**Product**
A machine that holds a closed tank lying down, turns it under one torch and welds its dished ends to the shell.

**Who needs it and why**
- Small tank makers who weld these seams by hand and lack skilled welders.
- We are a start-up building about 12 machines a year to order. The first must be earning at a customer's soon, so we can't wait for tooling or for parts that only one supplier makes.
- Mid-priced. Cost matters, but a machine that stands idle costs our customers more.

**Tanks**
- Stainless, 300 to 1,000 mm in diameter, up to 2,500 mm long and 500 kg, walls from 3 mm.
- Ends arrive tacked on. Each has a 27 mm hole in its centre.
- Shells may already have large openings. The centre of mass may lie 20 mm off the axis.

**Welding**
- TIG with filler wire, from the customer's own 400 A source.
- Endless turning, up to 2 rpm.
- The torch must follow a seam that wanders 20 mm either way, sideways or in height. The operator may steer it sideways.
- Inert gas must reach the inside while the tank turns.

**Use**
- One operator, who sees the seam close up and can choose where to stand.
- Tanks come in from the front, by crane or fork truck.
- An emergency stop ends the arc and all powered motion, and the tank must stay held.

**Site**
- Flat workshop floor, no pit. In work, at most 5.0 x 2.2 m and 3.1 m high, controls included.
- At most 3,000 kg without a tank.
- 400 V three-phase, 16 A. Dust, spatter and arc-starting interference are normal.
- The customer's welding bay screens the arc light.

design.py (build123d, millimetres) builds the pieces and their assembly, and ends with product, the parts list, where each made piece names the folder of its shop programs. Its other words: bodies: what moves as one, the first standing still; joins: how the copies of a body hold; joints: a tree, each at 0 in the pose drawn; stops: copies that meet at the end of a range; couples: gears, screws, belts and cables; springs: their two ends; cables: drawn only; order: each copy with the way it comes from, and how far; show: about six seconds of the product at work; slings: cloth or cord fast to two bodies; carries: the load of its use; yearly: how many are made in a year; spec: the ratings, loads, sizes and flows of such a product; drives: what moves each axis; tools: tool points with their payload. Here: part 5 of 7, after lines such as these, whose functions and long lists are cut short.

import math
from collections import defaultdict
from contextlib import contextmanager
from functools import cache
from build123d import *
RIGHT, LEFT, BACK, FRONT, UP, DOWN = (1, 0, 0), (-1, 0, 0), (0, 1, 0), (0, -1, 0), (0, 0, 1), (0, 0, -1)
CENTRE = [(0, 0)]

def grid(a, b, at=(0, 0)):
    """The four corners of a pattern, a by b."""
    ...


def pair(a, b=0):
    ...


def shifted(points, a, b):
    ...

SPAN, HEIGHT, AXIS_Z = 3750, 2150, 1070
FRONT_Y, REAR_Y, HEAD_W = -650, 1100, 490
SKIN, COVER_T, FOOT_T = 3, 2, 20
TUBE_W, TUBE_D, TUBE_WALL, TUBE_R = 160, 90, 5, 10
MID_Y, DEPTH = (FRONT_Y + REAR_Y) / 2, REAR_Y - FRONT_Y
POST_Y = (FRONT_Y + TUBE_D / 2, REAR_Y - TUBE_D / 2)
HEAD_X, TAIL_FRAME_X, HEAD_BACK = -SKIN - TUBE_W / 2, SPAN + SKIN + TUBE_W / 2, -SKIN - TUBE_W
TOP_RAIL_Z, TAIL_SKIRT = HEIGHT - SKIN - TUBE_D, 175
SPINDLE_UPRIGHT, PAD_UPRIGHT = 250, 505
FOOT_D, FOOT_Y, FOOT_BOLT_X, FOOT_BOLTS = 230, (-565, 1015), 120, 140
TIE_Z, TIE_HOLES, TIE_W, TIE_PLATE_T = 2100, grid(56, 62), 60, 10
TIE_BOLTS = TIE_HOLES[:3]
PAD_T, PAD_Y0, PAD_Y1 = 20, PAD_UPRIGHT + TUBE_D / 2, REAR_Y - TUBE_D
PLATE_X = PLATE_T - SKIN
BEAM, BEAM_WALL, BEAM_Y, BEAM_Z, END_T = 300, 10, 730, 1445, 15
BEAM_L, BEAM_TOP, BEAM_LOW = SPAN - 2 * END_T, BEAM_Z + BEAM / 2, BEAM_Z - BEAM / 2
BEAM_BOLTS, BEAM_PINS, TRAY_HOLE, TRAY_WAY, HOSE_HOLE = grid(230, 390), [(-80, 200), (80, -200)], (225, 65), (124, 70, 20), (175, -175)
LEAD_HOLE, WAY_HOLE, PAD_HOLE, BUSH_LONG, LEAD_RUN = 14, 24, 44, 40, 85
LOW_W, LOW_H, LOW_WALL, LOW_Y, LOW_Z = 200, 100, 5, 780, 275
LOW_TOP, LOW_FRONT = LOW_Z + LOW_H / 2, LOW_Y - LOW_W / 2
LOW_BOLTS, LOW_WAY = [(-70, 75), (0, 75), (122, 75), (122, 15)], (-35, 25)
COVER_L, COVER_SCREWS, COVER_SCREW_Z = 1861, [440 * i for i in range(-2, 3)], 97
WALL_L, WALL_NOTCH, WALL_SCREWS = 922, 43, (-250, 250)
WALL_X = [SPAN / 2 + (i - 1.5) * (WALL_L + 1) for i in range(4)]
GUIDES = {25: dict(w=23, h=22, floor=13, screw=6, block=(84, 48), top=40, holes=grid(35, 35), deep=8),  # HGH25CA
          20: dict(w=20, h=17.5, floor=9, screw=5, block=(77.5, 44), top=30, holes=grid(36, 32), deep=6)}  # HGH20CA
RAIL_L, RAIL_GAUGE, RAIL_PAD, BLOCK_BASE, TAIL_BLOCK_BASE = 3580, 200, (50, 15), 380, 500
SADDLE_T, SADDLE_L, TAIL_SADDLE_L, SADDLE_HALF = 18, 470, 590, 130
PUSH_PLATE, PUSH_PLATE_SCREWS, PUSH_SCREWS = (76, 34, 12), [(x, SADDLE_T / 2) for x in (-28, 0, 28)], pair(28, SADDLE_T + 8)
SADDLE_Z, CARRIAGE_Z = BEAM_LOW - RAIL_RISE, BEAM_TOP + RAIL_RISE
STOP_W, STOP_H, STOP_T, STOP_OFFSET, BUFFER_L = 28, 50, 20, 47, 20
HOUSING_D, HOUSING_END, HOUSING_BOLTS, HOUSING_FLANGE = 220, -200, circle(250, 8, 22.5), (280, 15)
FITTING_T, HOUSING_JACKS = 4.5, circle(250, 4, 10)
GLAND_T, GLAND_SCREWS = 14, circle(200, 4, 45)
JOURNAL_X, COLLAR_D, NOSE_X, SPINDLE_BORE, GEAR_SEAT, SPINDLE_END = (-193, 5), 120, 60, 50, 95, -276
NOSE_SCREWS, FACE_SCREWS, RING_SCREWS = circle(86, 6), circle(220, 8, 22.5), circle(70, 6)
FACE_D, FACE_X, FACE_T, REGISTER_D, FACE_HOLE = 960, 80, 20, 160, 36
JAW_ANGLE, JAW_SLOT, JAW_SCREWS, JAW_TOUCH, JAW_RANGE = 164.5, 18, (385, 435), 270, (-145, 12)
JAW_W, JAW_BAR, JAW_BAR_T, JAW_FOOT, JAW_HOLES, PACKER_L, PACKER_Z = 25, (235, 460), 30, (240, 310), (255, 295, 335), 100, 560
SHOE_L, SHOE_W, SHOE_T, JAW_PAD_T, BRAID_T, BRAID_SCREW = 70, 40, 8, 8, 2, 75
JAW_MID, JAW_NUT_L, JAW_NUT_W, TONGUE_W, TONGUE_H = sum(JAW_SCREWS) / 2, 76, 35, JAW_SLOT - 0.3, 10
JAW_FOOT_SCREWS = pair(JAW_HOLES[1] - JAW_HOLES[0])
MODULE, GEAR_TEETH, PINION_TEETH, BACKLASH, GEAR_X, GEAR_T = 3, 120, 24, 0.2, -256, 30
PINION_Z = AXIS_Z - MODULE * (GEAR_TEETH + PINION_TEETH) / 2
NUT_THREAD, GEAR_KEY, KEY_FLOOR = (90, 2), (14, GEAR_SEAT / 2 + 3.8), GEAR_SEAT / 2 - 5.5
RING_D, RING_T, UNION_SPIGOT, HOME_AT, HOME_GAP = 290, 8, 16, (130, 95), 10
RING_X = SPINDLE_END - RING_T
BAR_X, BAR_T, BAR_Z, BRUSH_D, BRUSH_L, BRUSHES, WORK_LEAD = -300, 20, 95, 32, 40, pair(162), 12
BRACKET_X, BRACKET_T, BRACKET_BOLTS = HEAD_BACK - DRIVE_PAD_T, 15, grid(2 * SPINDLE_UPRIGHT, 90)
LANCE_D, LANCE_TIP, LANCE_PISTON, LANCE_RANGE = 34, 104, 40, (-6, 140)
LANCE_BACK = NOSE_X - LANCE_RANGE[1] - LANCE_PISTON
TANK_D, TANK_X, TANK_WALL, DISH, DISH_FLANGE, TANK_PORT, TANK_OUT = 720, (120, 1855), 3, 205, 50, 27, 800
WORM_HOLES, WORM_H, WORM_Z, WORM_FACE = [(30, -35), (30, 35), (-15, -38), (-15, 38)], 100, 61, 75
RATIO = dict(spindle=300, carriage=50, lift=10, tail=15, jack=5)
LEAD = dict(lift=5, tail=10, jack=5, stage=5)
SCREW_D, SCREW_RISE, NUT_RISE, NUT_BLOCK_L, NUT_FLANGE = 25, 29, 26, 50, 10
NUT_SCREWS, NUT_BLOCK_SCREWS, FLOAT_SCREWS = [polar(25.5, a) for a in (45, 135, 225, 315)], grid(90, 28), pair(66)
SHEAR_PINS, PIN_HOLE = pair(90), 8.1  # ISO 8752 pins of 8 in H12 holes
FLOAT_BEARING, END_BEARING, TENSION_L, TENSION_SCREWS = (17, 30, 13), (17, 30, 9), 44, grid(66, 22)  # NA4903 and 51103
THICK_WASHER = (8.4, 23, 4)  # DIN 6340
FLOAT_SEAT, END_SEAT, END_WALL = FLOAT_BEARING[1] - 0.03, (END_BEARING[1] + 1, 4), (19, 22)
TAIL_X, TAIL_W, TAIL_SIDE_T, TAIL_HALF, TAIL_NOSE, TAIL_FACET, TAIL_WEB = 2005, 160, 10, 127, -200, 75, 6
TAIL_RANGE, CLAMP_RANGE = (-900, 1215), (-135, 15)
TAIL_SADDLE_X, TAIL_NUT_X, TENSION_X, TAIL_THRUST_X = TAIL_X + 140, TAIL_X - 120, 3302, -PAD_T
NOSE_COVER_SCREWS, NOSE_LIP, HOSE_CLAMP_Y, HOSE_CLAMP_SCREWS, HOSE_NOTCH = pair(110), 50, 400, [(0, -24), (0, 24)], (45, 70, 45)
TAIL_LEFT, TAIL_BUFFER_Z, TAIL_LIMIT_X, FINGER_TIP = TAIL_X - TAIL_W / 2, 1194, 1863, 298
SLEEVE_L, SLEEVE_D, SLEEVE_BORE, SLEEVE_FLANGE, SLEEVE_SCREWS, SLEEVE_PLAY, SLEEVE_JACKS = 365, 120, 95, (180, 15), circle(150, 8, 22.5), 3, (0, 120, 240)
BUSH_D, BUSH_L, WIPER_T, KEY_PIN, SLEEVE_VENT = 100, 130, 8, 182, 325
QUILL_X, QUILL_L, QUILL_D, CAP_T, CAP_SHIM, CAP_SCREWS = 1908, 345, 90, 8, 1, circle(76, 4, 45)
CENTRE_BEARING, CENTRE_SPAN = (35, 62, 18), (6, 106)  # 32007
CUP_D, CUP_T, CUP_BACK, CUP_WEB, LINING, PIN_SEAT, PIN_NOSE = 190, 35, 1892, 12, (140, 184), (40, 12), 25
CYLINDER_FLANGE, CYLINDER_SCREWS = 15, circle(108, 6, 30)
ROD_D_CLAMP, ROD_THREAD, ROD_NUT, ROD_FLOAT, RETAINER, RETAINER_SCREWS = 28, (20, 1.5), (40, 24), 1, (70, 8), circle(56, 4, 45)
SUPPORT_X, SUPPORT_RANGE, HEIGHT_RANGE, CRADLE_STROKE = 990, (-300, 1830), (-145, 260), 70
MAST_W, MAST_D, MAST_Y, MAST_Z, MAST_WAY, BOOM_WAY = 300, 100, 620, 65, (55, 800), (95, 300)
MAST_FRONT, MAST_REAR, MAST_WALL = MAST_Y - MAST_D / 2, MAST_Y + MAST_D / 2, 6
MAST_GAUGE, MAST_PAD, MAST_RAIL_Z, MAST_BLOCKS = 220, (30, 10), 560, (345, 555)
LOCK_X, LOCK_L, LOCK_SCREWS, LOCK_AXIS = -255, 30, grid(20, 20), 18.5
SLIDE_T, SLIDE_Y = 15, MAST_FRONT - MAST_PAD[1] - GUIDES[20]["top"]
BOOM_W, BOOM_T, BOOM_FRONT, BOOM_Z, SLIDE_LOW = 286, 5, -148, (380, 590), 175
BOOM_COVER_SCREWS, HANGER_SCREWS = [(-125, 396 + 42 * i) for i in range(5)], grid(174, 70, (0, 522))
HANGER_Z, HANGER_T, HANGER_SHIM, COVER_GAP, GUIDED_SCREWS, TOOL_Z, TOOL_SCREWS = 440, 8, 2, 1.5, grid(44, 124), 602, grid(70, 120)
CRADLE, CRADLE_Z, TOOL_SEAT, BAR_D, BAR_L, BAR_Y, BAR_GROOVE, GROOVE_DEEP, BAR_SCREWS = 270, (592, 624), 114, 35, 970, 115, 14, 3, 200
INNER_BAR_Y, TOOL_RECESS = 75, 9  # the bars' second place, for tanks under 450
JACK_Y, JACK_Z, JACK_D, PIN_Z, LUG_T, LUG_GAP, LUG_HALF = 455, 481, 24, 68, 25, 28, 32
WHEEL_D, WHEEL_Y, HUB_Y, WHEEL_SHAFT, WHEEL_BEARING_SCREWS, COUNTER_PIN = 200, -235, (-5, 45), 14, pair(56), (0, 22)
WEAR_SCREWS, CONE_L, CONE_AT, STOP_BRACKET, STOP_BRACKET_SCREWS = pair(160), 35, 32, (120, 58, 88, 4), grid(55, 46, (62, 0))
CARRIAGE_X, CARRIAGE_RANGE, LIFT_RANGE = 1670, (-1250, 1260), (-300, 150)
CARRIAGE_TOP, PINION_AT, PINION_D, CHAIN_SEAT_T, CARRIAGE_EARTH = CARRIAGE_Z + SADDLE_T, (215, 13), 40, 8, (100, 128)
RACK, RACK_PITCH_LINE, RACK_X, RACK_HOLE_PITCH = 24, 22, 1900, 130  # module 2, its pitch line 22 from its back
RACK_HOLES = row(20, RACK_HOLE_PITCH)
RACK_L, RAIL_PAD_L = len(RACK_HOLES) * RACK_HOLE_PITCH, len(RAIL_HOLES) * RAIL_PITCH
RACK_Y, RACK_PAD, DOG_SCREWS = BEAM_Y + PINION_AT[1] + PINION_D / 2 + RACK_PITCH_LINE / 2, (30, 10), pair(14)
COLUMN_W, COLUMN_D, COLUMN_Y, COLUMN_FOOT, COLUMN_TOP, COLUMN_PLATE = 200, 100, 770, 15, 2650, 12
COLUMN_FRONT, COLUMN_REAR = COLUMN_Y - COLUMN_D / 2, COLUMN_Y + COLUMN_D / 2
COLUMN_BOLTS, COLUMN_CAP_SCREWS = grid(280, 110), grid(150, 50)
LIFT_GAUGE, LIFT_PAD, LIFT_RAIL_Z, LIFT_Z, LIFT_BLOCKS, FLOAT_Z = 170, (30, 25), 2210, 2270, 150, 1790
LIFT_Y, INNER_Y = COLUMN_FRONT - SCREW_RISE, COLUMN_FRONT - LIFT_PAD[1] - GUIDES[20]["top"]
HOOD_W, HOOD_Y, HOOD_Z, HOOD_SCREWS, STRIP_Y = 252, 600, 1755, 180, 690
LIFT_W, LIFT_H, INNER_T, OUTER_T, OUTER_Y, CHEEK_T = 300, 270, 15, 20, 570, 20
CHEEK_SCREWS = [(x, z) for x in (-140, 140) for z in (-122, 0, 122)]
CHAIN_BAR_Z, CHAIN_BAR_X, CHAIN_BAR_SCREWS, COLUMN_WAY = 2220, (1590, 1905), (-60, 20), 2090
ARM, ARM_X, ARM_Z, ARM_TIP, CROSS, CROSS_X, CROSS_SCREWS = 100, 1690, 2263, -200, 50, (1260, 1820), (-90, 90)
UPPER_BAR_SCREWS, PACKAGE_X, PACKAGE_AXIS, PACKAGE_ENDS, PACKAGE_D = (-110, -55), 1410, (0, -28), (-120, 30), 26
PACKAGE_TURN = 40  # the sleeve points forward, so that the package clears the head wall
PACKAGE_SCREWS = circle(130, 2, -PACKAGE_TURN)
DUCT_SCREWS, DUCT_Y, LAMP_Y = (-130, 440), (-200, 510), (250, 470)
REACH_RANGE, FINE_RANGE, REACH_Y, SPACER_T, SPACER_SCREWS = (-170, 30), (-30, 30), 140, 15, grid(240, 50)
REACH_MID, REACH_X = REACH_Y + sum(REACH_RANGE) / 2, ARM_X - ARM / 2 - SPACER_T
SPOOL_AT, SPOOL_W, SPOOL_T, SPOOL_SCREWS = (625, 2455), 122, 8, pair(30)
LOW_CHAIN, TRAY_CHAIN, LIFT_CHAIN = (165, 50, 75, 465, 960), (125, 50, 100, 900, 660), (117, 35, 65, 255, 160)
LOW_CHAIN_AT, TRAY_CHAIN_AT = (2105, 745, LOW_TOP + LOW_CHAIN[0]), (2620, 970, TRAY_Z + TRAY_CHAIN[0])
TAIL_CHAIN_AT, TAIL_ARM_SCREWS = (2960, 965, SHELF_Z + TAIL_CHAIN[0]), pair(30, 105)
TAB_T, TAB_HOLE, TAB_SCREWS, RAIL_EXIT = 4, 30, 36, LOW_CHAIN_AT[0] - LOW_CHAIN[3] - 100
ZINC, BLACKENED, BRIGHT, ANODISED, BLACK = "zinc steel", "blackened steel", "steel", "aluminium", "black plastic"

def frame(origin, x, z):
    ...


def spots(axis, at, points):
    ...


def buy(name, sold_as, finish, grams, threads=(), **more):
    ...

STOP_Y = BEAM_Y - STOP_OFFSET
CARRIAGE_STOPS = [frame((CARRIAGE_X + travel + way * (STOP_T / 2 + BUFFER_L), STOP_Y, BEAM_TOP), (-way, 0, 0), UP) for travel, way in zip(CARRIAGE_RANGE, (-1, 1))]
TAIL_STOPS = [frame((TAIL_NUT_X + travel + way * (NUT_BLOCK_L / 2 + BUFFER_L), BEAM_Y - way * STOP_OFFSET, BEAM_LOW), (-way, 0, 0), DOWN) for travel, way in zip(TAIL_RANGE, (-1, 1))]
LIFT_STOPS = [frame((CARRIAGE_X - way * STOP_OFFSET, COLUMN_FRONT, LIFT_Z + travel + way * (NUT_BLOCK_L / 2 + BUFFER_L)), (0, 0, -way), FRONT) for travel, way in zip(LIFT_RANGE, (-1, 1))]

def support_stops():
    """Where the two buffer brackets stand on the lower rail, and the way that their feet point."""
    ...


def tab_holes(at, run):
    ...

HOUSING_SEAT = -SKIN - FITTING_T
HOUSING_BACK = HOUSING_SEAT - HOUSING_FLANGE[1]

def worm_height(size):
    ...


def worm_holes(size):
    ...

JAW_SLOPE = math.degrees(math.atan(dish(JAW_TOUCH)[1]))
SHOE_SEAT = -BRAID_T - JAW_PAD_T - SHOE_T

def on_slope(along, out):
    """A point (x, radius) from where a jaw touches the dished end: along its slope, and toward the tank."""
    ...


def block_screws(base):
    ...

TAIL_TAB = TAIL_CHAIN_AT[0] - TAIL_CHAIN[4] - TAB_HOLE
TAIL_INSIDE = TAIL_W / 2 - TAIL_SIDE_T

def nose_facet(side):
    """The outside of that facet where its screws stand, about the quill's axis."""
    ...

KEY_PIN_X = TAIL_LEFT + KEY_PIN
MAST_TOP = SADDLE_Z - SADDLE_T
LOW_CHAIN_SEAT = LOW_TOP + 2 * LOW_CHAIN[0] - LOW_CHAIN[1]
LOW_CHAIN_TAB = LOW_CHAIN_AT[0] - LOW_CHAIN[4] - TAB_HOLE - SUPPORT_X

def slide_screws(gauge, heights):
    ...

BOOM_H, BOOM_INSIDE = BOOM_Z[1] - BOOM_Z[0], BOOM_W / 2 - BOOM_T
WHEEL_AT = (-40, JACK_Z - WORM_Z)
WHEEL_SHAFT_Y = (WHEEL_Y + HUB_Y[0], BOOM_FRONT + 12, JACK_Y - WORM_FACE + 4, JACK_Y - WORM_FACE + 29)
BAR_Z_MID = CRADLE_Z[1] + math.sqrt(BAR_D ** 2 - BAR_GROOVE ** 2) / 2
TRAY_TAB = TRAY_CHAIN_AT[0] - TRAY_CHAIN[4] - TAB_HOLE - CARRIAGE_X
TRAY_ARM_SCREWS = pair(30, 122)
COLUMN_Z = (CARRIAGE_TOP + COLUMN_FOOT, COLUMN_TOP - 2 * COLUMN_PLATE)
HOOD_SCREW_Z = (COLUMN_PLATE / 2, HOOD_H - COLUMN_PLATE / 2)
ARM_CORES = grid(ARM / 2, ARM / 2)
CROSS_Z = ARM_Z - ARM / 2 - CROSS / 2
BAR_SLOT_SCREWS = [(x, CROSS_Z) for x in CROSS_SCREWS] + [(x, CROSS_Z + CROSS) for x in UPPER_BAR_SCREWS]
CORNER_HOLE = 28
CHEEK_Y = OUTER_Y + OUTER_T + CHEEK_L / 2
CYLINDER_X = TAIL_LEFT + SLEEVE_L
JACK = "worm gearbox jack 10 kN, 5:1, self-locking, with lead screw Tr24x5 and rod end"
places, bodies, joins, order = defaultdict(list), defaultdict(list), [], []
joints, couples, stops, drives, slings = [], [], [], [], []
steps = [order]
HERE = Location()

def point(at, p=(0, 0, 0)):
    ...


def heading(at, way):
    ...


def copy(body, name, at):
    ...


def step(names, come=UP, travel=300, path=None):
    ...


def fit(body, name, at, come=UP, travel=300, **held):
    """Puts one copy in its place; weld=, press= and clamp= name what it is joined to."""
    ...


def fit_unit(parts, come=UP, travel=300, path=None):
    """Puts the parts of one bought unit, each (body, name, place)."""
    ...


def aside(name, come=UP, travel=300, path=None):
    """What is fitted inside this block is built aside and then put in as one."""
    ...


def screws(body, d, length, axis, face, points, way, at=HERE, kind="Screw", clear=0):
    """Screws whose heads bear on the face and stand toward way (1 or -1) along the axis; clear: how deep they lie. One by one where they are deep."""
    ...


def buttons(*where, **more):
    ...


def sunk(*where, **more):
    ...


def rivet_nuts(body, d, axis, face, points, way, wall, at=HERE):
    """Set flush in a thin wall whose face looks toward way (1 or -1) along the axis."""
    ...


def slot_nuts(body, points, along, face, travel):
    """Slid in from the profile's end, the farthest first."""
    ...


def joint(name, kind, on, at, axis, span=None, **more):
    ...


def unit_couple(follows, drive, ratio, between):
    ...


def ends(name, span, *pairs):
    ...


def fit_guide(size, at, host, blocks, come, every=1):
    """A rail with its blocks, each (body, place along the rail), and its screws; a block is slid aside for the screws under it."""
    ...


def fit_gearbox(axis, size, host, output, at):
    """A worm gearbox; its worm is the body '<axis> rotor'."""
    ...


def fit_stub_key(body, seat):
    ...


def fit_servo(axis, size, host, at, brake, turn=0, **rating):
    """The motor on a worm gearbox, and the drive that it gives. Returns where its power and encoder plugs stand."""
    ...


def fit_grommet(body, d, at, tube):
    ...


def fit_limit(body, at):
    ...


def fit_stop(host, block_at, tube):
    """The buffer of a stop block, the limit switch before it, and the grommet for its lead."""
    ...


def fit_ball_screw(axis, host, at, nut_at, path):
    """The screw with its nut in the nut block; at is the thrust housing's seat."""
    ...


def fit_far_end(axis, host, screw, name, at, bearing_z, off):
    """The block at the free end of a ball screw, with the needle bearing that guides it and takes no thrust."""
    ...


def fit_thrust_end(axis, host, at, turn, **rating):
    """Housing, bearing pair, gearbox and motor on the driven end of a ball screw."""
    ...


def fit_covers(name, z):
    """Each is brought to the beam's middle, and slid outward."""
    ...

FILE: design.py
def fit_end_frame(x, way, rail_z, upright, uprights, foot, foot_x):
    """Posts, rails and uprights of an end frame, welded on their feet; it faces way (1 or -1) along X."""
    turn = Rot(0, 0, 90 - 90 * way)
    front_foot = fit("frame", foot, Pos(foot_x, FOOT_Y[0], 0))
    front = fit("frame", "Post", Pos(x, POST_Y[0], FOOT_T) * turn, weld=front_foot)
    low = fit("frame", "Cross rail", Pos(x, MID_Y, rail_z + TUBE_D / 2), BACK, weld=front)
    rear = fit("frame", "Post", Pos(x, POST_Y[1], FOOT_T) * turn, BACK, weld=low)
    fit("frame", foot, Pos(foot_x, FOOT_Y[1], 0), DOWN, weld=rear)
    stays = [fit("frame", upright, Pos(x, y, rail_z + TUBE_D), weld=low) for y in uprights]
    top = fit("frame", "Cross rail", Pos(x, MID_Y, TOP_RAIL_Z + TUBE_D / 2), weld=[front, rear, *stays])
    for post, y, holes in zip((front, rear), POST_Y, (TIE_HOLES, TIE_BOLTS)):
        fit("frame", "Post cap", Pos(x, y, HEIGHT), weld=post)
        rivet_nuts("frame", 8, "X", x + way * TUBE_W / 2, shifted(holes, y, TIE_Z), way, post)
    return front, rear, low, top, stays


SCREW_LENGTH = dict(tail=TENSION_X - FLOAT_BEARING[2] - TAIL_THRUST_X, lift=COLUMN_TOP - FLOAT_Z - FLOAT_BEARING[2] / 2)  # from the thrust housing to the far journal
UNLOADED = {"tail": TAIL_RANGE[1], "tank": TANK_OUT}  # the strokes that serve smaller tanks are free once this one is out
F = "frame"

# Head frame: MIG fillet welds on the tubes, stitch welds on the sheets
front, rear, low, top, stays = fit_end_frame(HEAD_X, 1, FOOT_T, "Head upright", (-SPINDLE_UPRIGHT, SPINDLE_UPRIGHT, PAD_UPRIGHT), "Head foot", 0)
head_pad = fit(F, "Head pad", Pos(-PAD_T, BEAM_Y, BEAM_Z), RIGHT, weld=[stays[2], rear])
low_pad = fit(F, "Low pad", Pos(-PAD_T - SKIN, LOW_Y, LOW_Z), RIGHT, weld=[stays[2], rear])
fit(F, "Spindle plate", Pos(-SKIN, 0, AXIS_Z), RIGHT, weld=[front, *stays])
skin = fit(F, "Head skin", Pos(-SKIN, MID_Y, 0), RIGHT, weld=[front, rear, top, low])
for stay, (y, _) in zip(stays, pair(2 * SPINDLE_UPRIGHT)):
    pad = fit(F, "Drive pad", Pos(BRACKET_X, y, PINION_Z), LEFT, weld=stay)
    fit(F, "Jack block", Pos(BRACKET_X, y, PINION_Z - 110), LEFT, weld=pad)
    rivet_nuts(F, 8, "X", HEAD_BACK, [(y, AXIS_Z + BAR_Z)], -1, stay)
floor = fit(F, "Head floor", Pos(0, MID_Y, FOOT_T), LEFT, 400, weld=["Head foot-1", "Head foot-2"])
roof = fit(F, "Head roof", Pos(0, MID_Y, HEIGHT), weld=top)
front_casing = fit(F, "Front casing", Pos(0, FRONT_Y, 0), FRONT, weld=[front, roof, floor])
rear_casing = fit(F, "Rear casing", Pos(0, REAR_Y, 0), BACK, weld=[rear, roof, floor])

# Beam, lower rail and tie bar
RAIL_SEATS = [frame((SPAN / 2, BEAM_Y + y, z), RIGHT, out) for z, out in ((BEAM_TOP, UP), (BEAM_LOW, DOWN)) for y, _ in pair(RAIL_GAUGE)]
with aside("beam", RIGHT):
    beam = fit(F, "Beam", Pos(SPAN / 2, BEAM_Y, BEAM_Z))
    for x, way in ((0, LEFT), (SPAN - END_T, RIGHT)):
        fit(F, "Beam end", Pos(x, BEAM_Y, BEAM_Z), way, weld=beam)
    for at, turn in zip(RAIL_SEATS, (0, 180, 180, 0)):  # each shoulder toward the beam's middle
        for x, _ in pair(RAIL_PAD_L / 2):
            fit(F, "Rail pad", at * Pos(x, 0, 0) * Rot(0, 0, turn), heading(at, UP), weld=beam)
    for x, _ in pair(RACK_L / 2):
        fit(F, "Rack pad", Pos(RACK_X + x, RACK_Y, BEAM_TOP), weld=beam)
    for at in CARRIAGE_STOPS + TAIL_STOPS:
        fit(F, "Stop block", at, heading(at, UP), weld=beam)
screws(F, 16, 35, "X", END_T, shifted(BEAM_BOLTS, BEAM_Y, BEAM_Z), 1)
with aside("lower rail", RIGHT):
    lower_rail = fit(F, "Lower rail", Pos(SPAN / 2, LOW_Y, LOW_Z))
    for x, way in ((0, LEFT), (SPAN - END_T, RIGHT)):
        fit(F, "Lower rail end", Pos(x, LOW_Y, LOW_Z), way, weld=lower_rail)
    fit_grommet(F, WAY_HOLE, Pos(RAIL_EXIT, LOW_Y + LOW_WAY[0], LOW_TOP), lower_rail)
    rivet_nuts(F, 8, "Z", LOW_TOP, tab_holes(LOW_CHAIN_AT, LOW_CHAIN[3]), 1, lower_rail)
    rivet_nuts(F, 8, "Y", LOW_FRONT, [(x + way * a, LOW_Z + b) for x, way in support_stops() for a, b in STOP_BRACKET_SCREWS], -1, lower_rail)
screws(F, 12, 35, "X", END_T, shifted(LOW_BOLTS, LOW_Y, LOW_Z), 1, clear=5)
TIE_BAR_Z = HEIGHT - COVER_T - TIE_W / 2
with aside("tie bar", RIGHT):
    tie_bar = fit(F, "Tie bar", Pos(SPAN / 2, REAR_Y - TIE_W / 2, TIE_BAR_Z))
    for x, way in ((0, LEFT), (SPAN - TIE_PLATE_T, RIGHT)):
        fit(F, "Tie plate", Pos(x, POST_Y[1], TIE_Z), way, weld=tie_bar)
    rivet_nuts(F, 6, "Y", REAR_Y, [(x + s, TIE_BAR_Z) for x in WALL_X for s in WALL_SCREWS], 1, tie_bar)
screws(F, 8, 25, "X", TIE_PLATE_T, shifted(TIE_BOLTS, POST_Y[1], TIE_Z), 1)

# Tail frame
with aside("tail frame", RIGHT):
    front, rear, low, top, stays = fit_end_frame(TAIL_FRAME_X, -1, TAIL_SKIRT, "Tail upright", (PAD_UPRIGHT,), "Tail foot", TAIL_FRAME_X)
    tail_pad = fit(F, "Tail pad", Pos(SPAN, BEAM_Y, BEAM_Z), LEFT, weld=[stays[0], rear])
    fit(F, "Low pad", Pos(SPAN + SKIN, LOW_Y, LOW_Z), LEFT, weld=[stays[0], rear])
    fit(F, "Tail inner skin", Pos(SPAN, MID_Y, 0), LEFT, weld=[front, rear, top, low])
    fit(F, "Tail outer skin", Pos(TAIL_FRAME_X + TUBE_W / 2, MID_Y, TAIL_SKIRT), RIGHT, weld=[top, low])
screws(F, 16, 35, "X", SPAN - END_T, shifted(BEAM_BOLTS, BEAM_Y, BEAM_Z), -1)
screws(F, 12, 35, "X", SPAN - END_T, shifted(LOW_BOLTS, LOW_Y, LOW_Z), -1, clear=5)
screws(F, 8, 25, "X", SPAN - TIE_PLATE_T, shifted(TIE_BOLTS, POST_Y[1], TIE_Z), -1)
for x, way, plates in ((END_T, 1, ["Beam end-1", head_pad]), (SPAN - END_T, -1, ["Beam end-2", tail_pad])):  # drilled through both plates once the beam is levelled
    for at in spots("X", x, shifted(BEAM_PINS, BEAM_Y, BEAM_Z)):
        fit(F, "Spring pin", frame(at, BACK, (-way, 0, 0)), (way, 0, 0), 70, press=plates)
for x, face, way in ((0, TIE_PLATE_T, 1), (SPAN - TIE_PLATE_T, SPAN - TIE_PLATE_T, -1)):
    fit(F, "Tie plate", Pos(x, POST_Y[0], TIE_Z), (way, 0, 0))
    buttons(F, 8, 25, "X", face, shifted(TIE_HOLES, POST_Y[0], TIE_Z), way)
LEVELLERS = [(TAIL_FRAME_X + FOOT_BOLT_X, FOOT_Y[0] + y) for y, _ in pair(FOOT_BOLTS)]
for x, y in LEVELLERS:
    fit(F, "Nut M20", Pos(x, y, FOOT_T), travel=40)
screws(F, 20, 80, "Z", 80, LEVELLERS, 1, kind="Bolt")

# Long guides, rack and stops
blocks_at = lambda body, x, base=BLOCK_BASE: [(body, x + s - SPAN / 2) for s, _ in pair(base)]
for at in RAIL_SEATS[:2]:
    fit_guide(25, at * Pos(0, 0, RAIL_PAD[1]), F, blocks_at("carriage", CARRIAGE_X), UP, 3)  # every hole takes a screw; one in three is drawn
lock_rail, _ = [fit_guide(25, at * Pos(0, 0, RAIL_PAD[1]), F, blocks_at("support", SUPPORT_X) + blocks_at("tail", TAIL_SADDLE_X, TAIL_BLOCK_BASE), DOWN) for at in RAIL_SEATS[2:]]
RACK_AT = Pos(RACK_X, RACK_Y, BEAM_TOP + RACK_PAD[1])
rack = fit(F, "Rack", RACK_AT)
screws(F, 6, 25, "Z", RACK - 7, RACK_HOLES, 1, RACK_AT)
carriage_buffers, tail_buffers = [[fit_stop(F, at, beam) for at in stops_at] for stops_at in (CARRIAGE_STOPS, TAIL_STOPS)]
fit_covers("Upper cover", COVER_SCREW_Z)

# Spindle
S, HUB = "spindle", Pos(0, 0, AXIS_Z)
TURNED = HUB * Rot(180 / GEAR_TEETH, 0, 0)
joint(S, "hinge", F, point(HUB), RIGHT)
along_x = lambda x, way=RIGHT: frame((x, 0, 0), BACK, way)
with aside("spindle", LEFT, 400):
    housing = fit(F, "Bearing housing", HUB)
    fit(F, "Fitting ring", HUB * Pos(HOUSING_SEAT, 0, 0), RIGHT, 40)
    cone, cup = fit_unit([(S, "Main bearing cone", HUB * along_x(JOURNAL_X[1], LEFT)), (F, "Main bearing cup", HUB * along_x(JOURNAL_X[1], LEFT))], RIGHT, 80)
    spindle = fit(S, "Spindle", TURNED, RIGHT, 320, press=cone)
    joins.append([cup, housing, "press"])
    cone, cup = fit_unit([(S, "Main bearing cone", HUB * along_x(JOURNAL_X[0])), (F, "Main bearing cup", HUB * along_x(JOURNAL_X[0]))], LEFT, 150)
    joins.extend([[cone, spindle, "press"], [cup, housing, "press"]])
    fit(S, "Spindle spacer", HUB * Pos(GEAR_X + GEAR_T, 0, 0), LEFT, 120)
    for x, way, turn in ((PLATE_X, 1, HERE), (HOUSING_END, -1, Rot(0, 0, 180))):
        at = HUB * Pos(x, 0, 0) * turn
        gland = fit(F, "Bearing gland", at, (way, 0, 0), 120)
        fit(F, "Spindle seal", at * along_x(2), (way, 0, 0), 120, press=gland)
        screws(F, 8, 25, "X", GLAND_T, GLAND_SCREWS, 1, at)
screws(F, 12, 35, "X", HOUSING_BACK, HOUSING_BOLTS, -1, HUB)
screws(F, 10, 35, "X", -SKIN - 35, HOUSING_JACKS, -1, HUB, kind="Set screw")
WORM_SEAT = frame((BRACKET_X, 0, PINION_Z), FRONT, RIGHT)
PINION = Pos(GEAR_X, 0, PINION_Z) * Rot(180, 0, 0)
with aside("spindle drive", LEFT):
    fit(F, "Drive bracket", Pos(BRACKET_X, 0, PINION_Z))
    fit_gearbox("spindle", 64, F, "spindle pinion", WORM_SEAT)
    screws(F, 8, 170, "Z", worm_height(64), worm_holes(64), 1, WORM_SEAT)
    with aside("spindle pinion", LEFT, 200):
        pinion = fit("spindle pinion", "Spindle pinion", PINION)
        fit("spindle pinion", "Key 8x7x60", PINION * Pos(BRACKET_X - GEAR_X + 80, 0, 8.5), DOWN, 20)
    fit("spindle pinion", "End washer M8", WORM_SEAT * Pos(0, 0, worm_height(64)), RIGHT, 30)
    screws("spindle pinion", 8, 20, "Z", worm_height(64) + 3, CENTRE, 1, WORM_SEAT)
    SPINDLE_PLUGS = fit_servo("spindle", 64, F, WORM_SEAT, True, 180, rated=560, peak=900, speed=12)
for y, z in BRACKET_BOLTS:
    fit(F, "Washer M12", frame((BRACKET_X - BRACKET_T, y, PINION_Z + z), BACK, LEFT), LEFT, 30)
screws(F, 12, 35, "X", BRACKET_X - BRACKET_T - 2.5, shifted(BRACKET_BOLTS, 0, PINION_Z), -1)
JACK_SCREWS = [(BRACKET_X - 10, y) for y, _ in pair(2 * SPINDLE_UPRIGHT)]
for at in spots("Z", PINION_Z - 110, JACK_SCREWS):
    fit(F, "Nut M10", frame(at, BACK, DOWN), DOWN, 20)
screws(F, 10, 40, "Z", PINION_Z - 120, JACK_SCREWS, -1)
fit(S, "Gear key", TURNED * Pos(GEAR_X + GEAR_T / 2, 0, KEY_FLOOR), heading(TURNED, UP), 20)
gear = fit(S, "Spindle gear", TURNED * Pos(GEAR_X, 0, 0), LEFT, 120)
fit(S, "Spindle lock nut", HUB * along_x(GEAR_X, LEFT), LEFT, 60)
screws(S, 8, 16, "X", GEAR_X, [HOME_AT], -1, TURNED)  # its head is the home switch's flag
fit(S, "Current ring", TURNED * Pos(RING_X, 0, 0), LEFT, 60)
fit_unit([(S, "Union rotor", TURNED * Pos(RING_X, 0, 0)), (F, "Union body", HUB * Pos(RING_X, 0, 0))], LEFT, 60)
screws(S, 8, 30, "X", RING_X - 6, RING_SCREWS, -1, TURNED)
BAR = HUB * Pos(BAR_X, 0, BAR_Z)
for y, _ in pair(2 * SPINDLE_UPRIGHT):
    fit(F, "Bar spacer", BAR * Pos(0, y, 0), LEFT, 60)
with aside("brush gear", LEFT, 120):
    bar = fit(F, "Brush bar", BAR)
    for y, _ in BRUSHES:
        fit(F, "Brush holder", BAR * Pos(0, y, 0), RIGHT, 80, press=bar)
        fit(F, "Brush spring", BAR * Pos(0, y, 0) * along_x(-46), RIGHT, 80)
        fit(F, "Brush", BAR * Pos(RING_X - BAR_X, y, 0), RIGHT, 60)
    fit(F, "Proximity switch", BAR * Pos(0, HOME_AT[0], 0) * along_x(GEAR_X - BAR_X - HOME_GAP), RIGHT, 70)
    fit(F, "Switch nut", BAR * Pos(0, HOME_AT[0], 0) * along_x(0), RIGHT, 50)
for y, _ in pair(2 * SPINDLE_UPRIGHT):
    fit(F, "End washer M8", BAR * Pos(0, y, 0) * along_x(-BAR_T, LEFT), LEFT, 20)
screws(F, 8, 180, "X", -BAR_T - 3, pair(2 * SPINDLE_UPRIGHT), -1, BAR)
fit(F, "Union stay", HUB * Pos(BAR_X - BAR_T, 0, 0), LEFT, 80)
screws(F, 6, 16, "X", -BAR_T - 4, pair(30), -1, BAR)
FACE = TURNED * Pos(FACE_X, 0, 0)
LANCE_SEAT = HUB * along_x(RING_X + UNION_SPIGOT)
lance_spring = fit(S, "Lance spring", LANCE_SEAT, RIGHT, 350)
lance = fit("lance", "Purge lance", HUB, RIGHT, 200)
adapter = fit(S, "Adapter flange", FACE, RIGHT)
screws(S, 12, 50, "X", 10, NOSE_SCREWS, 1, FACE, clear=20)
with aside("faceplate", RIGHT):
    faceplate = fit(S, "Faceplate", FACE)
    for i in range(3):
        jaw, at = f"jaw {i + 1}", FACE * Rot(JAW_ANGLE + 120 * i, 0, 0)
        seat_at = at * Pos(FACE_T, 0, 0)
        sloped = lambda out: seat_at * Pos(*on_slope(0, out), 0) * Rot(0, 0, -JAW_SLOPE)
        with aside(jaw, RIGHT):
            post = fit(jaw, "Jaw", seat_at)
            shoe = fit(jaw, "Jaw shoe", sloped(SHOE_SEAT), RIGHT, 60, weld=post)
            fit(jaw, "Jaw pad", sloped(SHOE_SEAT + SHOE_T), RIGHT, 60, glue=shoe)
            fit(jaw, "Jaw braid", seat_at, heading(at, UP), 40)
            buttons(jaw, 6, 12, "Y", JAW_FOOT[1] + BRAID_T, [(BRAID_SCREW, 0)], 1, seat_at)
            fit(jaw, "Jaw bar", seat_at, LEFT, 60)
            screws(jaw, 10, 30, "X", 11, [(r, 0) for r in JAW_HOLES[:2]], -1, seat_at)
        nut = fit(jaw, "Jaw nut", at * Pos(0, JAW_MID, 0), LEFT)
        screws(jaw, 12, 60, "X", JAW_BAR_T, [(r, 0) for r in JAW_SCREWS], 1, seat_at)
        joint(jaw, "slide", S, point(at, (TONGUE_H / 2, JAW_MID, 0)), heading(at, BACK), JAW_RANGE, after=UNLOADED, holds_by=[nut, faceplate])  # slides once its two screws are slackened
        ends(jaw, JAW_RANGE, (nut, faceplate), (nut, faceplate))
sunk(S, 16, 45, "X", FACE_T, FACE_SCREWS, 1, FACE)
bellows = fit("lance", "Purge bellows", HUB, RIGHT, 60, press=lance)
joint("lance", "slide", S, point(HUB, (LANCE_BACK, 0, 0)), RIGHT, LANCE_RANGE, after=UNLOADED, holds_by="load")
ends("lance", LANCE_RANGE, (bellows, adapter), (lance, adapter))
for i, y in enumerate((-SPINDLE_UPRIGHT, SPINDLE_UPRIGHT, PAD_UPRIGHT), 1):  # the packers are kept here, on the long screws that they are used with
    at = frame((HEAD_BACK, y, PACKER_Z), LEFT, BACK)
    rivet_nuts(F, 10, "X", 0, JAW_FOOT_SCREWS, 1, f"Head upright-{i}", at)
    fit(F, "Jaw packer", at, LEFT, 60)
    screws(F, 10, 130, "X", PACKER_L, JAW_FOOT_SCREWS, 1, at)
joint("spindle pinion", "hinge", F, point(PINION), RIGHT)
couples.append({"follows": "spindle pinion", "drive": S, "ratio": -GEAR_TEETH / PINION_TEETH, "between": [pinion, gear]})

# Tailstock
T, SCREW_Z = "tail", BEAM_LOW - SCREW_RISE
TAIL_THRUST = frame((TAIL_THRUST_X, BEAM_Y, SCREW_Z), BACK, LEFT)
screw, nut_block = fit_ball_screw(T, F, TAIL_THRUST, frame((TAIL_NUT_X, BEAM_Y, SCREW_Z), FRONT, LEFT), [[200, 0, 0], [0, 0, -150]])
TENSION = frame((TENSION_X, BEAM_Y, SCREW_Z), FRONT, LEFT)
fit_far_end(T, F, screw, "Tension block", TENSION, 0, 60)
screws(F, 10, 50, "Y", -11, TENSION_SCREWS, -1, TENSION, clear=13)
TENSION_SEAT = frame((TENSION_X + TENSION_L / 2 - END_SEAT[1], BEAM_Y, SCREW_Z), BACK, RIGHT)
FROM_BELOW = [[40, 0, 0], [0, 0, -150]]
_, race = fit_unit([(F, "Tension bearing seat", TENSION_SEAT), ("tail screw", "Tension bearing race", TENSION_SEAT * Pos(0, 0, END_BEARING[2] / 2))], path=FROM_BELOW)
joins.append([race, screw, "press"])

step([copy("tail screw", "Tension nut", TENSION_SEAT * Pos(0, 0, END_BEARING[2]))], path=FROM_BELOW)
TAIL_PLUGS = fit_thrust_end(T, F, TAIL_THRUST, 0, rated=7000, peak=12000, speed=33)
TAIL, SLEEVE, QUILL = HUB * Pos(TAIL_X, 0, 0), HUB * Pos(TAIL_LEFT, 0, 0), HUB * Pos(QUILL_X, 0, 0)
QUILL_END, CUP_FACE, CYLINDER = QUILL * Pos(QUILL_L, 0, 0), HUB * Pos(CUP_BACK - CUP_T, 0, 0), HUB * Pos(CYLINDER_X, 0, 0)
SADDLE, APPROACH = Pos(TAIL_SADDLE_X, BEAM_Y, MAST_TOP), frame((TAIL_LIMIT_X, BEAM_Y, MAST_TOP), RIGHT, DOWN)
SLEEVE_JACK_SEATS = [TAIL * Rot(angle, 0, 0) * frame((TAIL_W / 2, SLEEVE_D / 2 + 2 * SLEEVE_PLAY, 0), LEFT, BACK) for angle in SLEEVE_JACKS]
PUSH_SEATS = [SADDLE * Rot(0, 0, turn) * Pos(TAIL_BLOCK_BASE / 2, -SADDLE_HALF, 0) for turn in (0, 180)]
with aside("tailstock", DOWN, 200):
    left = fit(T, "Tail flange side", SLEEVE)
    webs = [fit(T, name, TAIL * Pos(0, 0, s * (TAIL_HALF - SKIN)), RIGHT, weld=left) for name, s in (("Tail top web", 1), ("Tail bottom web", -1))]
    right = fit(T, "Tail side", TAIL * Pos(TAIL_INSIDE, 0, 0), RIGHT, weld=webs)
    tail_saddle = fit(T, "Tail saddle", SADDLE, weld=[left, right, webs[0]])
    for y, _ in pair(100):
        fit(T, "Tail gusset", Pos(TAIL_X + TAIL_W / 2, BEAM_Y + y, MAST_TOP), DOWN, weld=[right, tail_saddle])
    for at in SLEEVE_JACK_SEATS:
        fit(T, "Sleeve jack block", at, RIGHT, 60, weld=right)
    with aside("quill sleeve", LEFT, 400):
        sleeve = fit(T, "Quill sleeve", SLEEVE)
        fit(T, "Quill bush", SLEEVE * Pos(WIPER_T, 0, 0), LEFT, 200, press=sleeve)
        fit(T, "Quill wiper", SLEEVE * along_x(WIPER_T, LEFT), LEFT, 40, press=sleeve)
    step([copy(T, "Large washer M8", SLEEVE * frame(at, BACK, LEFT)) for at in spots("X", -SLEEVE_FLANGE[1], SLEEVE_SCREWS)], LEFT, 20)
    screws(T, 8, 30, "X", -SLEEVE_FLANGE[1] - THICK_WASHER[2], SLEEVE_SCREWS, -1, SLEEVE)
    for at in SLEEVE_JACK_SEATS:
        screws(T, 10, 35, "Z", 35 - 2 * SLEEVE_PLAY, [(-10, 0)], 1, at, kind="Set screw")
        fit(T, "Nut M10", at * Pos(-10, 0, 20) * Rot(0, 0, 30), heading(at, UP), 20)
    with aside("quill", RIGHT, 420):
        cylinder, piston = fit_unit([(T, "Clamp cylinder", CYLINDER), ("quill", "Clamp piston", CYLINDER)])
        fit("quill", "Rod retainer", QUILL_END, LEFT, 40)
        fit("quill", "Rod nut", QUILL_END, LEFT, 40)
        fit("quill", "Quill", QUILL, LEFT, 60)
        screws("quill", 6, 20, "X", RETAINER[1], RETAINER_SCREWS, 1, QUILL_END)
        steps[-1][-1]["aside"] = {cylinder: [-CLAMP_RANGE[0], 0, 0]}  # with the rod run out
        with aside("live centre", LEFT, 150):
            shaft = fit("cup", "Centre shaft", QUILL)
            for x, way in ((CENTRE_SPAN[0] + CENTRE_BEARING[2], LEFT), (CENTRE_SPAN[1] - CENTRE_BEARING[2], RIGHT)):
                cone, _ = fit_unit([("cup", "Centre bearing cone", QUILL * along_x(x, way)), ("quill", "Centre bearing cup", QUILL * along_x(x, way))], way, 60)
                joins.append([cone, shaft, "press"])
        fit("quill", "Cap shim", QUILL, LEFT, 50)
        cap = fit("quill", "Quill cap", QUILL * Pos(-CAP_SHIM, 0, 0), LEFT, 50)
        fit("quill", "Centre seal", QUILL * along_x(-CAP_SHIM - 1, LEFT), LEFT, 40, press=cap)
        screws("quill", 5, 16, "X", -CAP_SHIM - CAP_T, CAP_SCREWS, -1, QUILL)
    screws(T, 6, 30, "X", CYLINDER_FLANGE, CYLINDER_SCREWS, 1, CYLINDER)
    screws(T, 12, 30, "Z", QUILL_D / 2 + 26, [(KEY_PIN_X, 0)], 1, HUB, kind="Set screw")
    fit(T, "Nut M12", HUB * Pos(KEY_PIN_X, 0, SLEEVE_D / 2), travel=20)
    cup = fit("cup", "Cup", HUB * Pos(CUP_BACK, 0, 0), LEFT, 40)
    screws("cup", 8, 20, "X", CUP_BACK - CUP_WEB, CENTRE, -1, HUB, clear=CUP_T)
    fit("cup", "Cup lining", CUP_FACE, LEFT, 40, glue=cup)
    fit("cup", "Centre pin", CUP_FACE, LEFT, 40, press=cup)
    HOSE_CLAMP = TAIL * Pos(TAIL_W / 2, HOSE_CLAMP_Y, 0)
    fit(T, "Hose clamp", HOSE_CLAMP, RIGHT, 60)
    screws(T, 6, 40, "X", 30, HOSE_CLAMP_SCREWS, 1, HOSE_CLAMP)
    fit(T, "Nose cover", TAIL, FRONT, 150)
    for side in (1, -1):
        buttons(T, 5, 10, "Z", 0, NOSE_COVER_SCREWS, 1, TAIL * nose_facet(side))
    fit_limit(T, APPROACH)
    fit(T, "Buffer", frame((TAIL_LEFT, BEAM_Y, TAIL_BUFFER_Z), BACK, LEFT), LEFT, 20)
    for at in PUSH_SEATS:
        fit(T, "Block shoulder", at, heading(at, FRONT), 40)
        screws(T, 8, 30, "Y", -PUSH_PLATE[2], PUSH_PLATE_SCREWS, -1, at)
screws(T, 6, 25, "Z", 0, block_screws(TAIL_BLOCK_BASE), -1, SADDLE, clear=10)
for at in PUSH_SEATS:
    screws(T, 8, 20, "Y", SADDLE_HALF - (RAIL_GAUGE + GUIDES[25]["block"][1]) / 2 - 20, PUSH_SCREWS, -1, at, kind="Set screw")
TAIL_ARM = Pos(TAIL_TAB, BEAM_Y, MAST_TOP)
fit(T, "Tail chain arm", TAIL_ARM, BACK, 150)
screws(T, 6, 16, "Z", -TAB_T, TAIL_ARM_SCREWS, -1, TAIL_ARM)
screws(T, 8, 30, "Z", MAST_TOP, [(TAIL_NUT_X + b, BEAM_Y + a) for a, b in NUT_BLOCK_SCREWS], -1, clear=10)
for a, b in SHEAR_PINS:
    fit(T, "Spring pin", Pos(TAIL_NUT_X + b, BEAM_Y + a, MAST_TOP), DOWN, 40, press=[tail_saddle, nut_block])
joint(T, "slide", F, (TAIL_SADDLE_X, BEAM_Y, SADDLE_Z), RIGHT, TAIL_RANGE, after={"support": SUPPORT_RANGE[0], "tank": TANK_OUT})
joint("quill", "slide", T, point(QUILL), RIGHT, CLAMP_RANGE, after=UNLOADED)
joint("cup", "hinge", "quill", point(QUILL), RIGHT)
ends(T, TAIL_RANGE, *[(nut_block, buffer) for buffer in tail_buffers])
ends("quill", CLAMP_RANGE, (piston, cylinder), (piston, cylinder))
drives.append({"joint": "quill", "by": [cylinder, piston], "rated": 9350, "peak": 9350, "speed": 21, "brake": True})  # its brake is the pilot check valve

# Work support
U, A, SUPPORT = "support", "support arm", Pos(SUPPORT_X, 0, 0)
MAST_RAILS = [SUPPORT * frame((x, MAST_FRONT, MAST_RAIL_Z), UP, FRONT) for x, _ in pair(MAST_GAUGE)]
with aside("support column", path=[[0, 0, -20], [0, -400, 0]]):
    mast = fit(U, "Support column", SUPPORT * Pos(0, MAST_Y, MAST_Z))
    support_saddle = fit(U, "Support saddle", SUPPORT * Pos(0, BEAM_Y, MAST_TOP), weld=mast)
    for x, _ in pair(MAST_GAUGE):
        fit(U, "Support gusset", SUPPORT * Pos(x, MAST_REAR, MAST_TOP), BACK, weld=[mast, support_saddle])
    for at in MAST_RAILS:
        fit(U, "Support rail pad", at, FRONT, weld=mast)
    foot = fit(U, "Support foot", SUPPORT * Pos(0, MAST_FRONT, MAST_Z + 42.5), FRONT, weld=mast)
    plain_lug = fit(U, "Plain lug", SUPPORT * Pos(LUG_GAP / 2, JACK_Y, PIN_Z), FRONT, weld=foot)
    fit(U, "Tapped lug", SUPPORT * Pos(-LUG_GAP / 2 - LUG_T, JACK_Y, PIN_Z), FRONT, weld=foot)
    top_dog = fit(U, "Dog", SUPPORT * frame((0, MAST_FRONT, BOOM_Z[1] + HEIGHT_RANGE[1]), UP, FRONT), FRONT, weld=mast)
    fit(U, "Chain shelf", SUPPORT * Pos(LOW_CHAIN_TAB, LOW_CHAIN_AT[1], LOW_CHAIN_SEAT), BACK, weld=mast)
    for at in (frame((MAST_WAY[0], MAST_REAR, MAST_WAY[1]), RIGHT, BACK), frame((MAST_W / 2, MAST_Y, MAST_WAY[1]), BACK, RIGHT)):
        fit_grommet(U, WAY_HOLE, SUPPORT * at, mast)
    fit(U, "Support finger", SUPPORT * Pos(0, BEAM_Y, MAST_TOP), DOWN, weld=support_saddle)
    LOCK = SUPPORT * frame((LOCK_X, BEAM_Y - RAIL_GAUGE / 2, BEAM_LOW - RAIL_PAD[1]), RIGHT, DOWN)
    _, lever = fit_unit([(U, "Rail clamp", LOCK), (U, "Clamping lever", LOCK * frame((0, GUIDES[25]["w"] / 2, LOCK_AXIS), (-1, 0, 1), BACK))], UP, 100)
    screws(U, 6, 25, "Z", GUIDES[25]["top"] + SADDLE_T, LOCK_SCREWS, 1, LOCK)
    fit(U, "Wear pad", SUPPORT * Pos(0, MAST_REAR, LOW_Z), BACK)
    sunk(U, 6, 16, "Y", LOW_FRONT - 0.2, shifted(WEAR_SCREWS, 0, LOW_Z), 1, SUPPORT)
screws(U, 6, 25, "Z", MAST_TOP, shifted(block_screws(BLOCK_BASE), SUPPORT_X, BEAM_Y), -1, clear=10)
for at in MAST_RAILS:
    fit_guide(20, at * Pos(0, 0, MAST_PAD[1]), U, [(A, z - MAST_RAIL_Z) for z in MAST_BLOCKS], FRONT)
BOOM = SUPPORT * Pos(0, 0, BOOM_Z[0])
JACK_AT = SUPPORT * Pos(0, JACK_Y, JACK_Z) * Rot(180, 0, 0)
buy("Jack case", JACK, ANODISED, 1700)
buy("Jack cap", JACK, BLACK, 10)
buy("Jack worm", JACK, BRIGHT, 300)
buy("Jack wheel", JACK, "bronze", 550)
with aside("support arm", FRONT, 200):
    boom = fit(A, "Support arm", BOOM)
    fit(A, "Jack shelf", SUPPORT * Pos(0, JACK_Y, JACK_Z), DOWN, weld=boom)
    slide = fit(A, "Support slide", BOOM * Pos(0, SLIDE_Y, 0), BACK, weld=boom)
    fit_grommet(A, WAY_HOLE, BOOM * Pos(*BOOM_WAY, BOOM_H), boom)
    case, cap, worm, wheel, jack_screw = fit_unit([(A, "Jack case", JACK_AT), (A, "Jack cap", JACK_AT), ("handwheel", "Jack worm", JACK_AT), ("jack wheel", "Jack wheel", JACK_AT),
                                              (U, "Jack screw", SUPPORT * Pos(0, JACK_Y, PIN_Z))], DOWN, 420)
    joins.append([cap, case, "press"])
    screws(A, 6, 110, "Z", WORM_H, WORM_HOLES, 1, JACK_AT)
screws(A, 5, 20, "Y", SLIDE_Y - SLIDE_T, slide_screws(MAST_GAUGE, MAST_BLOCKS), -1, SUPPORT)
screws(U, 16, 75, "X", LUG_GAP / 2 + LUG_T, [(JACK_Y, PIN_Z)], 1, SUPPORT)
HANGER = SUPPORT * Pos(0, 0, HANGER_Z)
with aside("cradle cylinder", path=[[0, 0, -20], [0, -350, 0]]):
    fit(A, "Cylinder hanger", HANGER)
    cylinder, piston = fit_unit([(A, "Cradle cylinder", HANGER), ("cradle", "Cradle piston", HANGER)])
    screws(A, 8, 20, "Z", -HANGER_T, GUIDED_SCREWS, -1, HANGER)
for way in (1, -1):
    fit(A, "Hanger shim", SUPPORT * Pos(way * (BOOM_INSIDE - HANGER_SHIM / 2), 0, 0), DOWN, 200)
    buttons(A, 8, 16, "X", way * BOOM_W / 2, HANGER_SCREWS, way, SUPPORT)
with aside("cradle", travel=60):
    fit("cradle", "Cradle plate", SUPPORT * Pos(0, 0, CRADLE_Z[0]))
    for y, _ in pair(2 * BAR_Y):
        fit("cradle", "Cradle bar", SUPPORT * Pos(0, y, BAR_Z_MID))
    sunk("cradle", 8, 45, "Z", CRADLE_Z[0], grid(BAR_SCREWS, 2 * BAR_Y), -1, SUPPORT)
screws("cradle", 8, 30, "Z", CRADLE_Z[1] - TOOL_RECESS, TOOL_SCREWS, 1, SUPPORT)
WHEEL = SUPPORT * Pos(WHEEL_AT[0], 0, WHEEL_AT[1])
key_at = lambda y: WHEEL * frame((0, y, -4), BACK, DOWN)
with aside("wheel shaft", FRONT, 700):
    fit("handwheel", "Wheel shaft", WHEEL * Rot(0, 180, 0))
    fit("handwheel", "Key 5x5x16", key_at(WHEEL_SHAFT_Y[3] - 12), DOWN, 20)
for way in (1, -1):
    fit(A, "Cover strip", SUPPORT * Pos(way * (BOOM_W + COVER_GAP) / 2, 0, 0), (way, 0, 0), 20, glue=boom)
with aside("arm cover", FRONT, 150):
    fit(A, "Arm cover", BOOM)
    fit(A, "Flange bearing", WHEEL * Pos(0, BOOM_FRONT - 2, 0), BACK, 60)
    buttons(A, 5, 10, "Y", BOOM_FRONT - 4, WHEEL_BEARING_SCREWS, -1, WHEEL)
for way in (1, -1):
    screws(A, 5, 10, "X", way * (BOOM_W / 2 + COVER_GAP + COVER_T), BOOM_COVER_SCREWS, way, SUPPORT)
fit_unit([(body, name, WHEEL * Pos(0, BOOM_FRONT - 4, 0)) for body, name in ((A, "Position counter"), ("handwheel", "Counter sleeve"))], FRONT, 120)
fit("handwheel", "Key 5x5x16", key_at(WHEEL_SHAFT_Y[0] + 22), DOWN, 20)
fit_unit([("handwheel", name, WHEEL * Pos(0, WHEEL_Y, 0)) for name in ("Handwheel", "Wheel handle")], FRONT, 80)
fit("handwheel", "End washer M5", WHEEL * frame((0, WHEEL_Y + HUB_Y[0], 0), RIGHT, FRONT), FRONT, 30)
buttons("handwheel", 5, 12, "Y", WHEEL_Y + HUB_Y[0] - 3, CENTRE, -1, WHEEL)
cones = []
for x, way in support_stops():
    at = Pos(x, LOW_FRONT, LOW_Z) * Rot(0, 90 - 90 * way, 0)
    *_, high, t = STOP_BRACKET
    with aside(f"buffer bracket at {x:g}", FRONT, 100):
        bracket = fit(F, "Buffer bracket", at)
        for side in (1, -1):
            fit(F, "Bracket web", at * Pos(0, 0, side * (high + t) / 2), heading(at, (0, 0, side)), 30, weld=bracket)
    screws(F, 8, 16, "Y", -t, STOP_BRACKET_SCREWS, -1, at)
    for _, z in STOP_BRACKET_SCREWS[:2]:
        cones.append(fit(F, "Cone buffer", at * frame((0, -CONE_AT, z), BACK, LEFT), (-way, 0, 0), 30))
        fit(F, "Nut M8", at * frame((t, -CONE_AT, z), BACK, RIGHT), (way, 0, 0), 20)
joint(U, "slide", F, (SUPPORT_X, BEAM_Y, SADDLE_Z), RIGHT, SUPPORT_RANGE, after={T: TAIL_RANGE[1]}, holds_by=[lever, lock_rail])
joint(A, "slide", U, (SUPPORT_X, SLIDE_Y, BOOM_Z[0]), UP, HEIGHT_RANGE, after=UNLOADED, holds_by=[jack_screw, wheel])
joint("jack wheel", "hinge", A, point(JACK_AT), UP)
joint("handwheel", "hinge", A, point(WHEEL), BACK)
joint("cradle", "slide", A, point(HANGER), UP, (0, CRADLE_STROKE))
unit_couple("jack wheel", A, 360 / LEAD["jack"], (wheel, jack_screw))
unit_couple("handwheel", "jack wheel", RATIO["jack"], (worm, wheel))
ends(U, SUPPORT_RANGE, *[(mast, cone) for cone in cones[::2]])
ends(A, HEIGHT_RANGE, (slide, plain_lug), (slide, top_dog))
ends("cradle", (0, CRADLE_STROKE), (piston, cylinder), (piston, cylinder))
drives.append({"joint": "cradle", "by": [cylinder, piston], "rated": 6850, "peak": 6850, "speed": 21, "brake": True})  # its brake is the pilot check valve

# Carriage and column
C, CARRIAGE, DECK = "carriage", Pos(CARRIAGE_X, 0, 0), Pos(CARRIAGE_X, BEAM_Y, CARRIAGE_TOP)
with aside("carriage plate"):
    fit(C, "Carriage plate", DECK * Pos(0, 0, -SADDLE_T))
    dog = fit(C, "Carriage dog", Pos(CARRIAGE_X, STOP_Y, CARRIAGE_Z), DOWN)
    sunk(C, 6, 30, "Z", 0, [(b, a - STOP_OFFSET) for a, b in DOG_SCREWS], 1, DECK)
screws(C, 6, 25, "Z", 0, block_screws(BLOCK_BASE), 1, DECK)
DECK_EARTH = DECK * Pos(*CARRIAGE_EARTH, 0)
fit(C, "Earth stud", DECK_EARTH, travel=30)
L, LIFT = "lift", CARRIAGE * Pos(0, 0, LIFT_Z)
LIFT_RAILS = [CARRIAGE * frame((x, COLUMN_FRONT, LIFT_RAIL_Z), UP, FRONT) for x, _ in pair(LIFT_GAUGE)]
with aside("column"):
    foot = fit(C, "Column foot", CARRIAGE * Pos(0, COLUMN_Y, CARRIAGE_TOP))
    column = fit(C, "Column", CARRIAGE * Pos(0, COLUMN_Y, COLUMN_Z[0]), weld=foot)
    fit(C, "Column cap", CARRIAGE * Pos(0, COLUMN_Y, COLUMN_Z[1]), weld=column)
    fit(C, "Column shelf", CARRIAGE * Pos(0, LIFT_Y, HOOD_Z - COLUMN_PLATE), FRONT, weld=column)
    for at in LIFT_RAILS:
        fit(C, "Lift rail pad", at, FRONT, weld=column)
    for at in LIFT_STOPS:
        fit(C, "Stop block", at, FRONT, weld=column)
    fit_grommet(C, WAY_HOLE, CARRIAGE * frame((0, COLUMN_REAR, COLUMN_WAY), RIGHT, BACK), column)
    rivet_nuts(C, 8, "Y", COLUMN_REAR, [(x, CHAIN_BAR_Z) for x in CHAIN_BAR_SCREWS], 1, column, CARRIAGE)
screws(C, 12, 30, "Z", CARRIAGE_TOP + COLUMN_FOOT, shifted(COLUMN_BOLTS, 0, COLUMN_Y), 1, CARRIAGE)
CARRIAGE_SEAT = DECK * Pos(*PINION_AT, 0) * Rot(0, 0, -90)
with aside("carriage drive", travel=150):
    pinion = fit("carriage pinion", "Rack pinion", CARRIAGE_SEAT)
    fit_stub_key("carriage pinion", CARRIAGE_SEAT)
    fit_gearbox(C, 40, C, "carriage pinion", CARRIAGE_SEAT)
    fit("carriage pinion", "End washer M6", CARRIAGE_SEAT * Pos(0, 0, WORM_H), travel=30)
    screws("carriage pinion", 6, 16, "Z", WORM_H + 3, CENTRE, 1, CARRIAGE_SEAT)
    CARRIAGE_PLUGS = fit_servo(C, 40, C, CARRIAGE_SEAT, False, -90, rated=1500, peak=2500, speed=125)
screws(C, 6, 110, "Z", WORM_H, WORM_HOLES, 1, CARRIAGE_SEAT)
fit(C, "Chain arm", DECK * Pos(TRAY_TAB, 0, 0), BACK, 150)
screws(C, 6, 20, "Z", CHAIN_SEAT_T, shifted(TRAY_ARM_SCREWS, TRAY_TAB, 0), 1, DECK)
joint(C, "slide", F, point(DECK), RIGHT, CARRIAGE_RANGE)
joint("carriage pinion", "hinge", C, point(CARRIAGE_SEAT), UP)
unit_couple("carriage pinion", C, 360 / (math.pi * PINION_D), (pinion, rack))
ends(C, CARRIAGE_RANGE, *[(dog, buffer) for buffer in carriage_buffers])

# Lift
for at in LIFT_RAILS:
    fit_guide(20, at * Pos(0, 0, LIFT_PAD[1]), C, [(L, LIFT_Z + z - LIFT_RAIL_Z) for z, _ in pair(LIFT_BLOCKS)], FRONT, 3)  # every hole takes a screw; one in three is drawn
lift_buffers = [fit_stop(C, at, column) for at in LIFT_STOPS]
LIFT_THRUST = CARRIAGE * Pos(0, LIFT_Y, COLUMN_TOP)
screw, nut_block = fit_ball_screw(L, C, LIFT_THRUST, LIFT * Pos(0, LIFT_Y, 0), [[0, -150, 0]])
FLOAT = CARRIAGE * Pos(0, LIFT_Y, FLOAT_Z)
fit_far_end(L, C, screw, "Floating block", FLOAT, -FLOAT_BEARING[2] / 2, 23)
screws(C, 6, 50, "Y", -15, FLOAT_SCREWS, -1, FLOAT, clear=12)
fit(C, "Column top", LIFT_THRUST * Pos(0, 0, -COLUMN_PLATE))
screws(C, 10, 30, "Z", COLUMN_TOP, shifted(COLUMN_CAP_SCREWS, 0, COLUMN_Y), 1, CARRIAGE)
LIFT_PLUGS = fit_thrust_end(L, C, LIFT_THRUST, 90, rated=5000, peak=9000, speed=25)
fit(L, "Inner slide", LIFT * Pos(0, INNER_Y, 0), FRONT, 100)
screws(L, 5, 20, "Y", INNER_Y - INNER_T, slide_screws(LIFT_GAUGE, (-LIFT_BLOCKS / 2, LIFT_BLOCKS / 2)), -1, LIFT)
screws(L, 8, 30, "Y", INNER_Y - INNER_T, NUT_BLOCK_SCREWS, -1, LIFT)
HOOD = CARRIAGE * Pos(0, 0, HOOD_Z - COLUMN_PLATE)
step([copy(C, "Column cover", HOOD * Pos(0, HOOD_Y, 0))], path=[[0, -30, 0], [0, 0, 20], [0, -100, 0]])
buttons(C, 5, 10, "Y", HOOD_Y, [q for z in HOOD_SCREW_Z for q in pair(HOOD_SCREWS, z)], -1, HOOD)
for way in (1, -1):
    fit(C, "Column strip", HOOD * Pos(way * (HOOD_W - COVER_T) / 2, STRIP_Y, 0), (way, 0, 0), 30)
    buttons(C, 5, 10, "X", way * HOOD_W / 2, [(STRIP_Y, z) for z in HOOD_SCREW_Z], way, HOOD)
    fit(L, "Slide cheek", LIFT * Pos(way * (LIFT_W - CHEEK_T) / 2, CHEEK_Y, 0), FRONT, 100)
ARM_RIGHT, ARM_LEFT, ARM_TOP = ARM_X + ARM / 2, ARM_X - ARM / 2, ARM_Z + ARM / 2

with aside("arm", FRONT):
    fit(L, "Outer slide", LIFT * Pos(0, OUTER_Y, 0))
    arm = fit(L, "Arm", Pos(ARM_X, OUTER_Y, ARM_Z), FRONT)
    sunk(L, 12, 45, "Y", OUTER_Y + OUTER_T, shifted(ARM_CORES, ARM_X, ARM_Z), 1)
    slot_nuts(L, spots("X", ARM_LEFT, shifted(SPACER_SCREWS, REACH_MID, ARM_Z)), FRONT, LEFT, 800)
    slot_nuts(L, spots("X", ARM_RIGHT, [(y + 30, ARM_Z - ARM / 4) for y in LAMP_Y] + [(OUTER_Y - CORNER_HOLE, ARM_Z + ARM / 4)]), FRONT, RIGHT, 800)
    slot_nuts(L, spots("Z", ARM_TOP, [(ARM_X + ARM / 4, y) for y in DUCT_SCREWS]), FRONT, UP, 800)
    fit(L, "Arm cap", Pos(ARM_X, ARM_TIP, ARM_Z), FRONT, 30, press=arm)
    fit(L, "Cross bar", Pos(CROSS_X[0], OUTER_Y - CROSS / 2, CROSS_Z), DOWN)
    slot_nuts(L, spots("Y", OUTER_Y, [(CARRIAGE_X + x, CROSS_Z) for x in CROSS_SCREWS]), RIGHT, BACK, 300)
    fit(L, "Upper bar", Pos(CROSS_X[0], OUTER_Y - CROSS / 2, CROSS_Z + CROSS), LEFT)
    slot_nuts(L, spots("Y", OUTER_Y, [(CARRIAGE_X + x, CROSS_Z + CROSS) for x in UPPER_BAR_SCREWS]), LEFT, BACK, 400)
    sunk(L, 8, 30, "Y", OUTER_Y + OUTER_T, shifted(BAR_SLOT_SCREWS, CARRIAGE_X, 0), 1)
    PACKAGE = Pos(PACKAGE_X, OUTER_Y - CROSS / 2, CROSS_Z - CROSS / 2) * Rot(0, 0, PACKAGE_TURN)
    slot_nuts(L, [point(PACKAGE, (*at, 0)) for at in PACKAGE_SCREWS], LEFT, DOWN, 200)
    fit(L, "Package holder", PACKAGE, DOWN, 60)
    screws(L, 8, 16, "Z", -6, PACKAGE_SCREWS, -1, PACKAGE)
    CORNER = Pos(ARM_RIGHT, OUTER_Y, ARM_Z + ARM / 4)
    fit(L, "Corner bracket", CORNER, RIGHT, 100)
    screws(L, 8, 16, "X", 5, [(-CORNER_HOLE, 0)], 1, CORNER)
    screws(L, 8, 20, "Y", -5, [(CORNER_HOLE, 0)], -1, CORNER)
screws(L, 8, 90, "Y", OUTER_Y, CHEEK_SCREWS, -1, LIFT)
for y in LAMP_Y:
    fit(L, "Lamp bracket", Pos(ARM_RIGHT, y, ARM_Z - ARM / 4), RIGHT, 100)
    screws(L, 8, 12, "X", ARM_RIGHT + SKIN, [(y + 30, ARM_Z - ARM / 4)], 1)
fit(L, "Cable duct", Pos(ARM_X + ARM / 4, 0, ARM_TOP))
screws(L, 8, 12, "Z", ARM_TOP + COVER_T, [(ARM_X + ARM / 4, y) for y in DUCT_SCREWS], 1)
SPOOL_X = CARRIAGE_X - LIFT_W / 2 - SPOOL_T
fit(L, "Spool plate", Pos(SPOOL_X + SPOOL_T, *SPOOL_AT), LEFT)
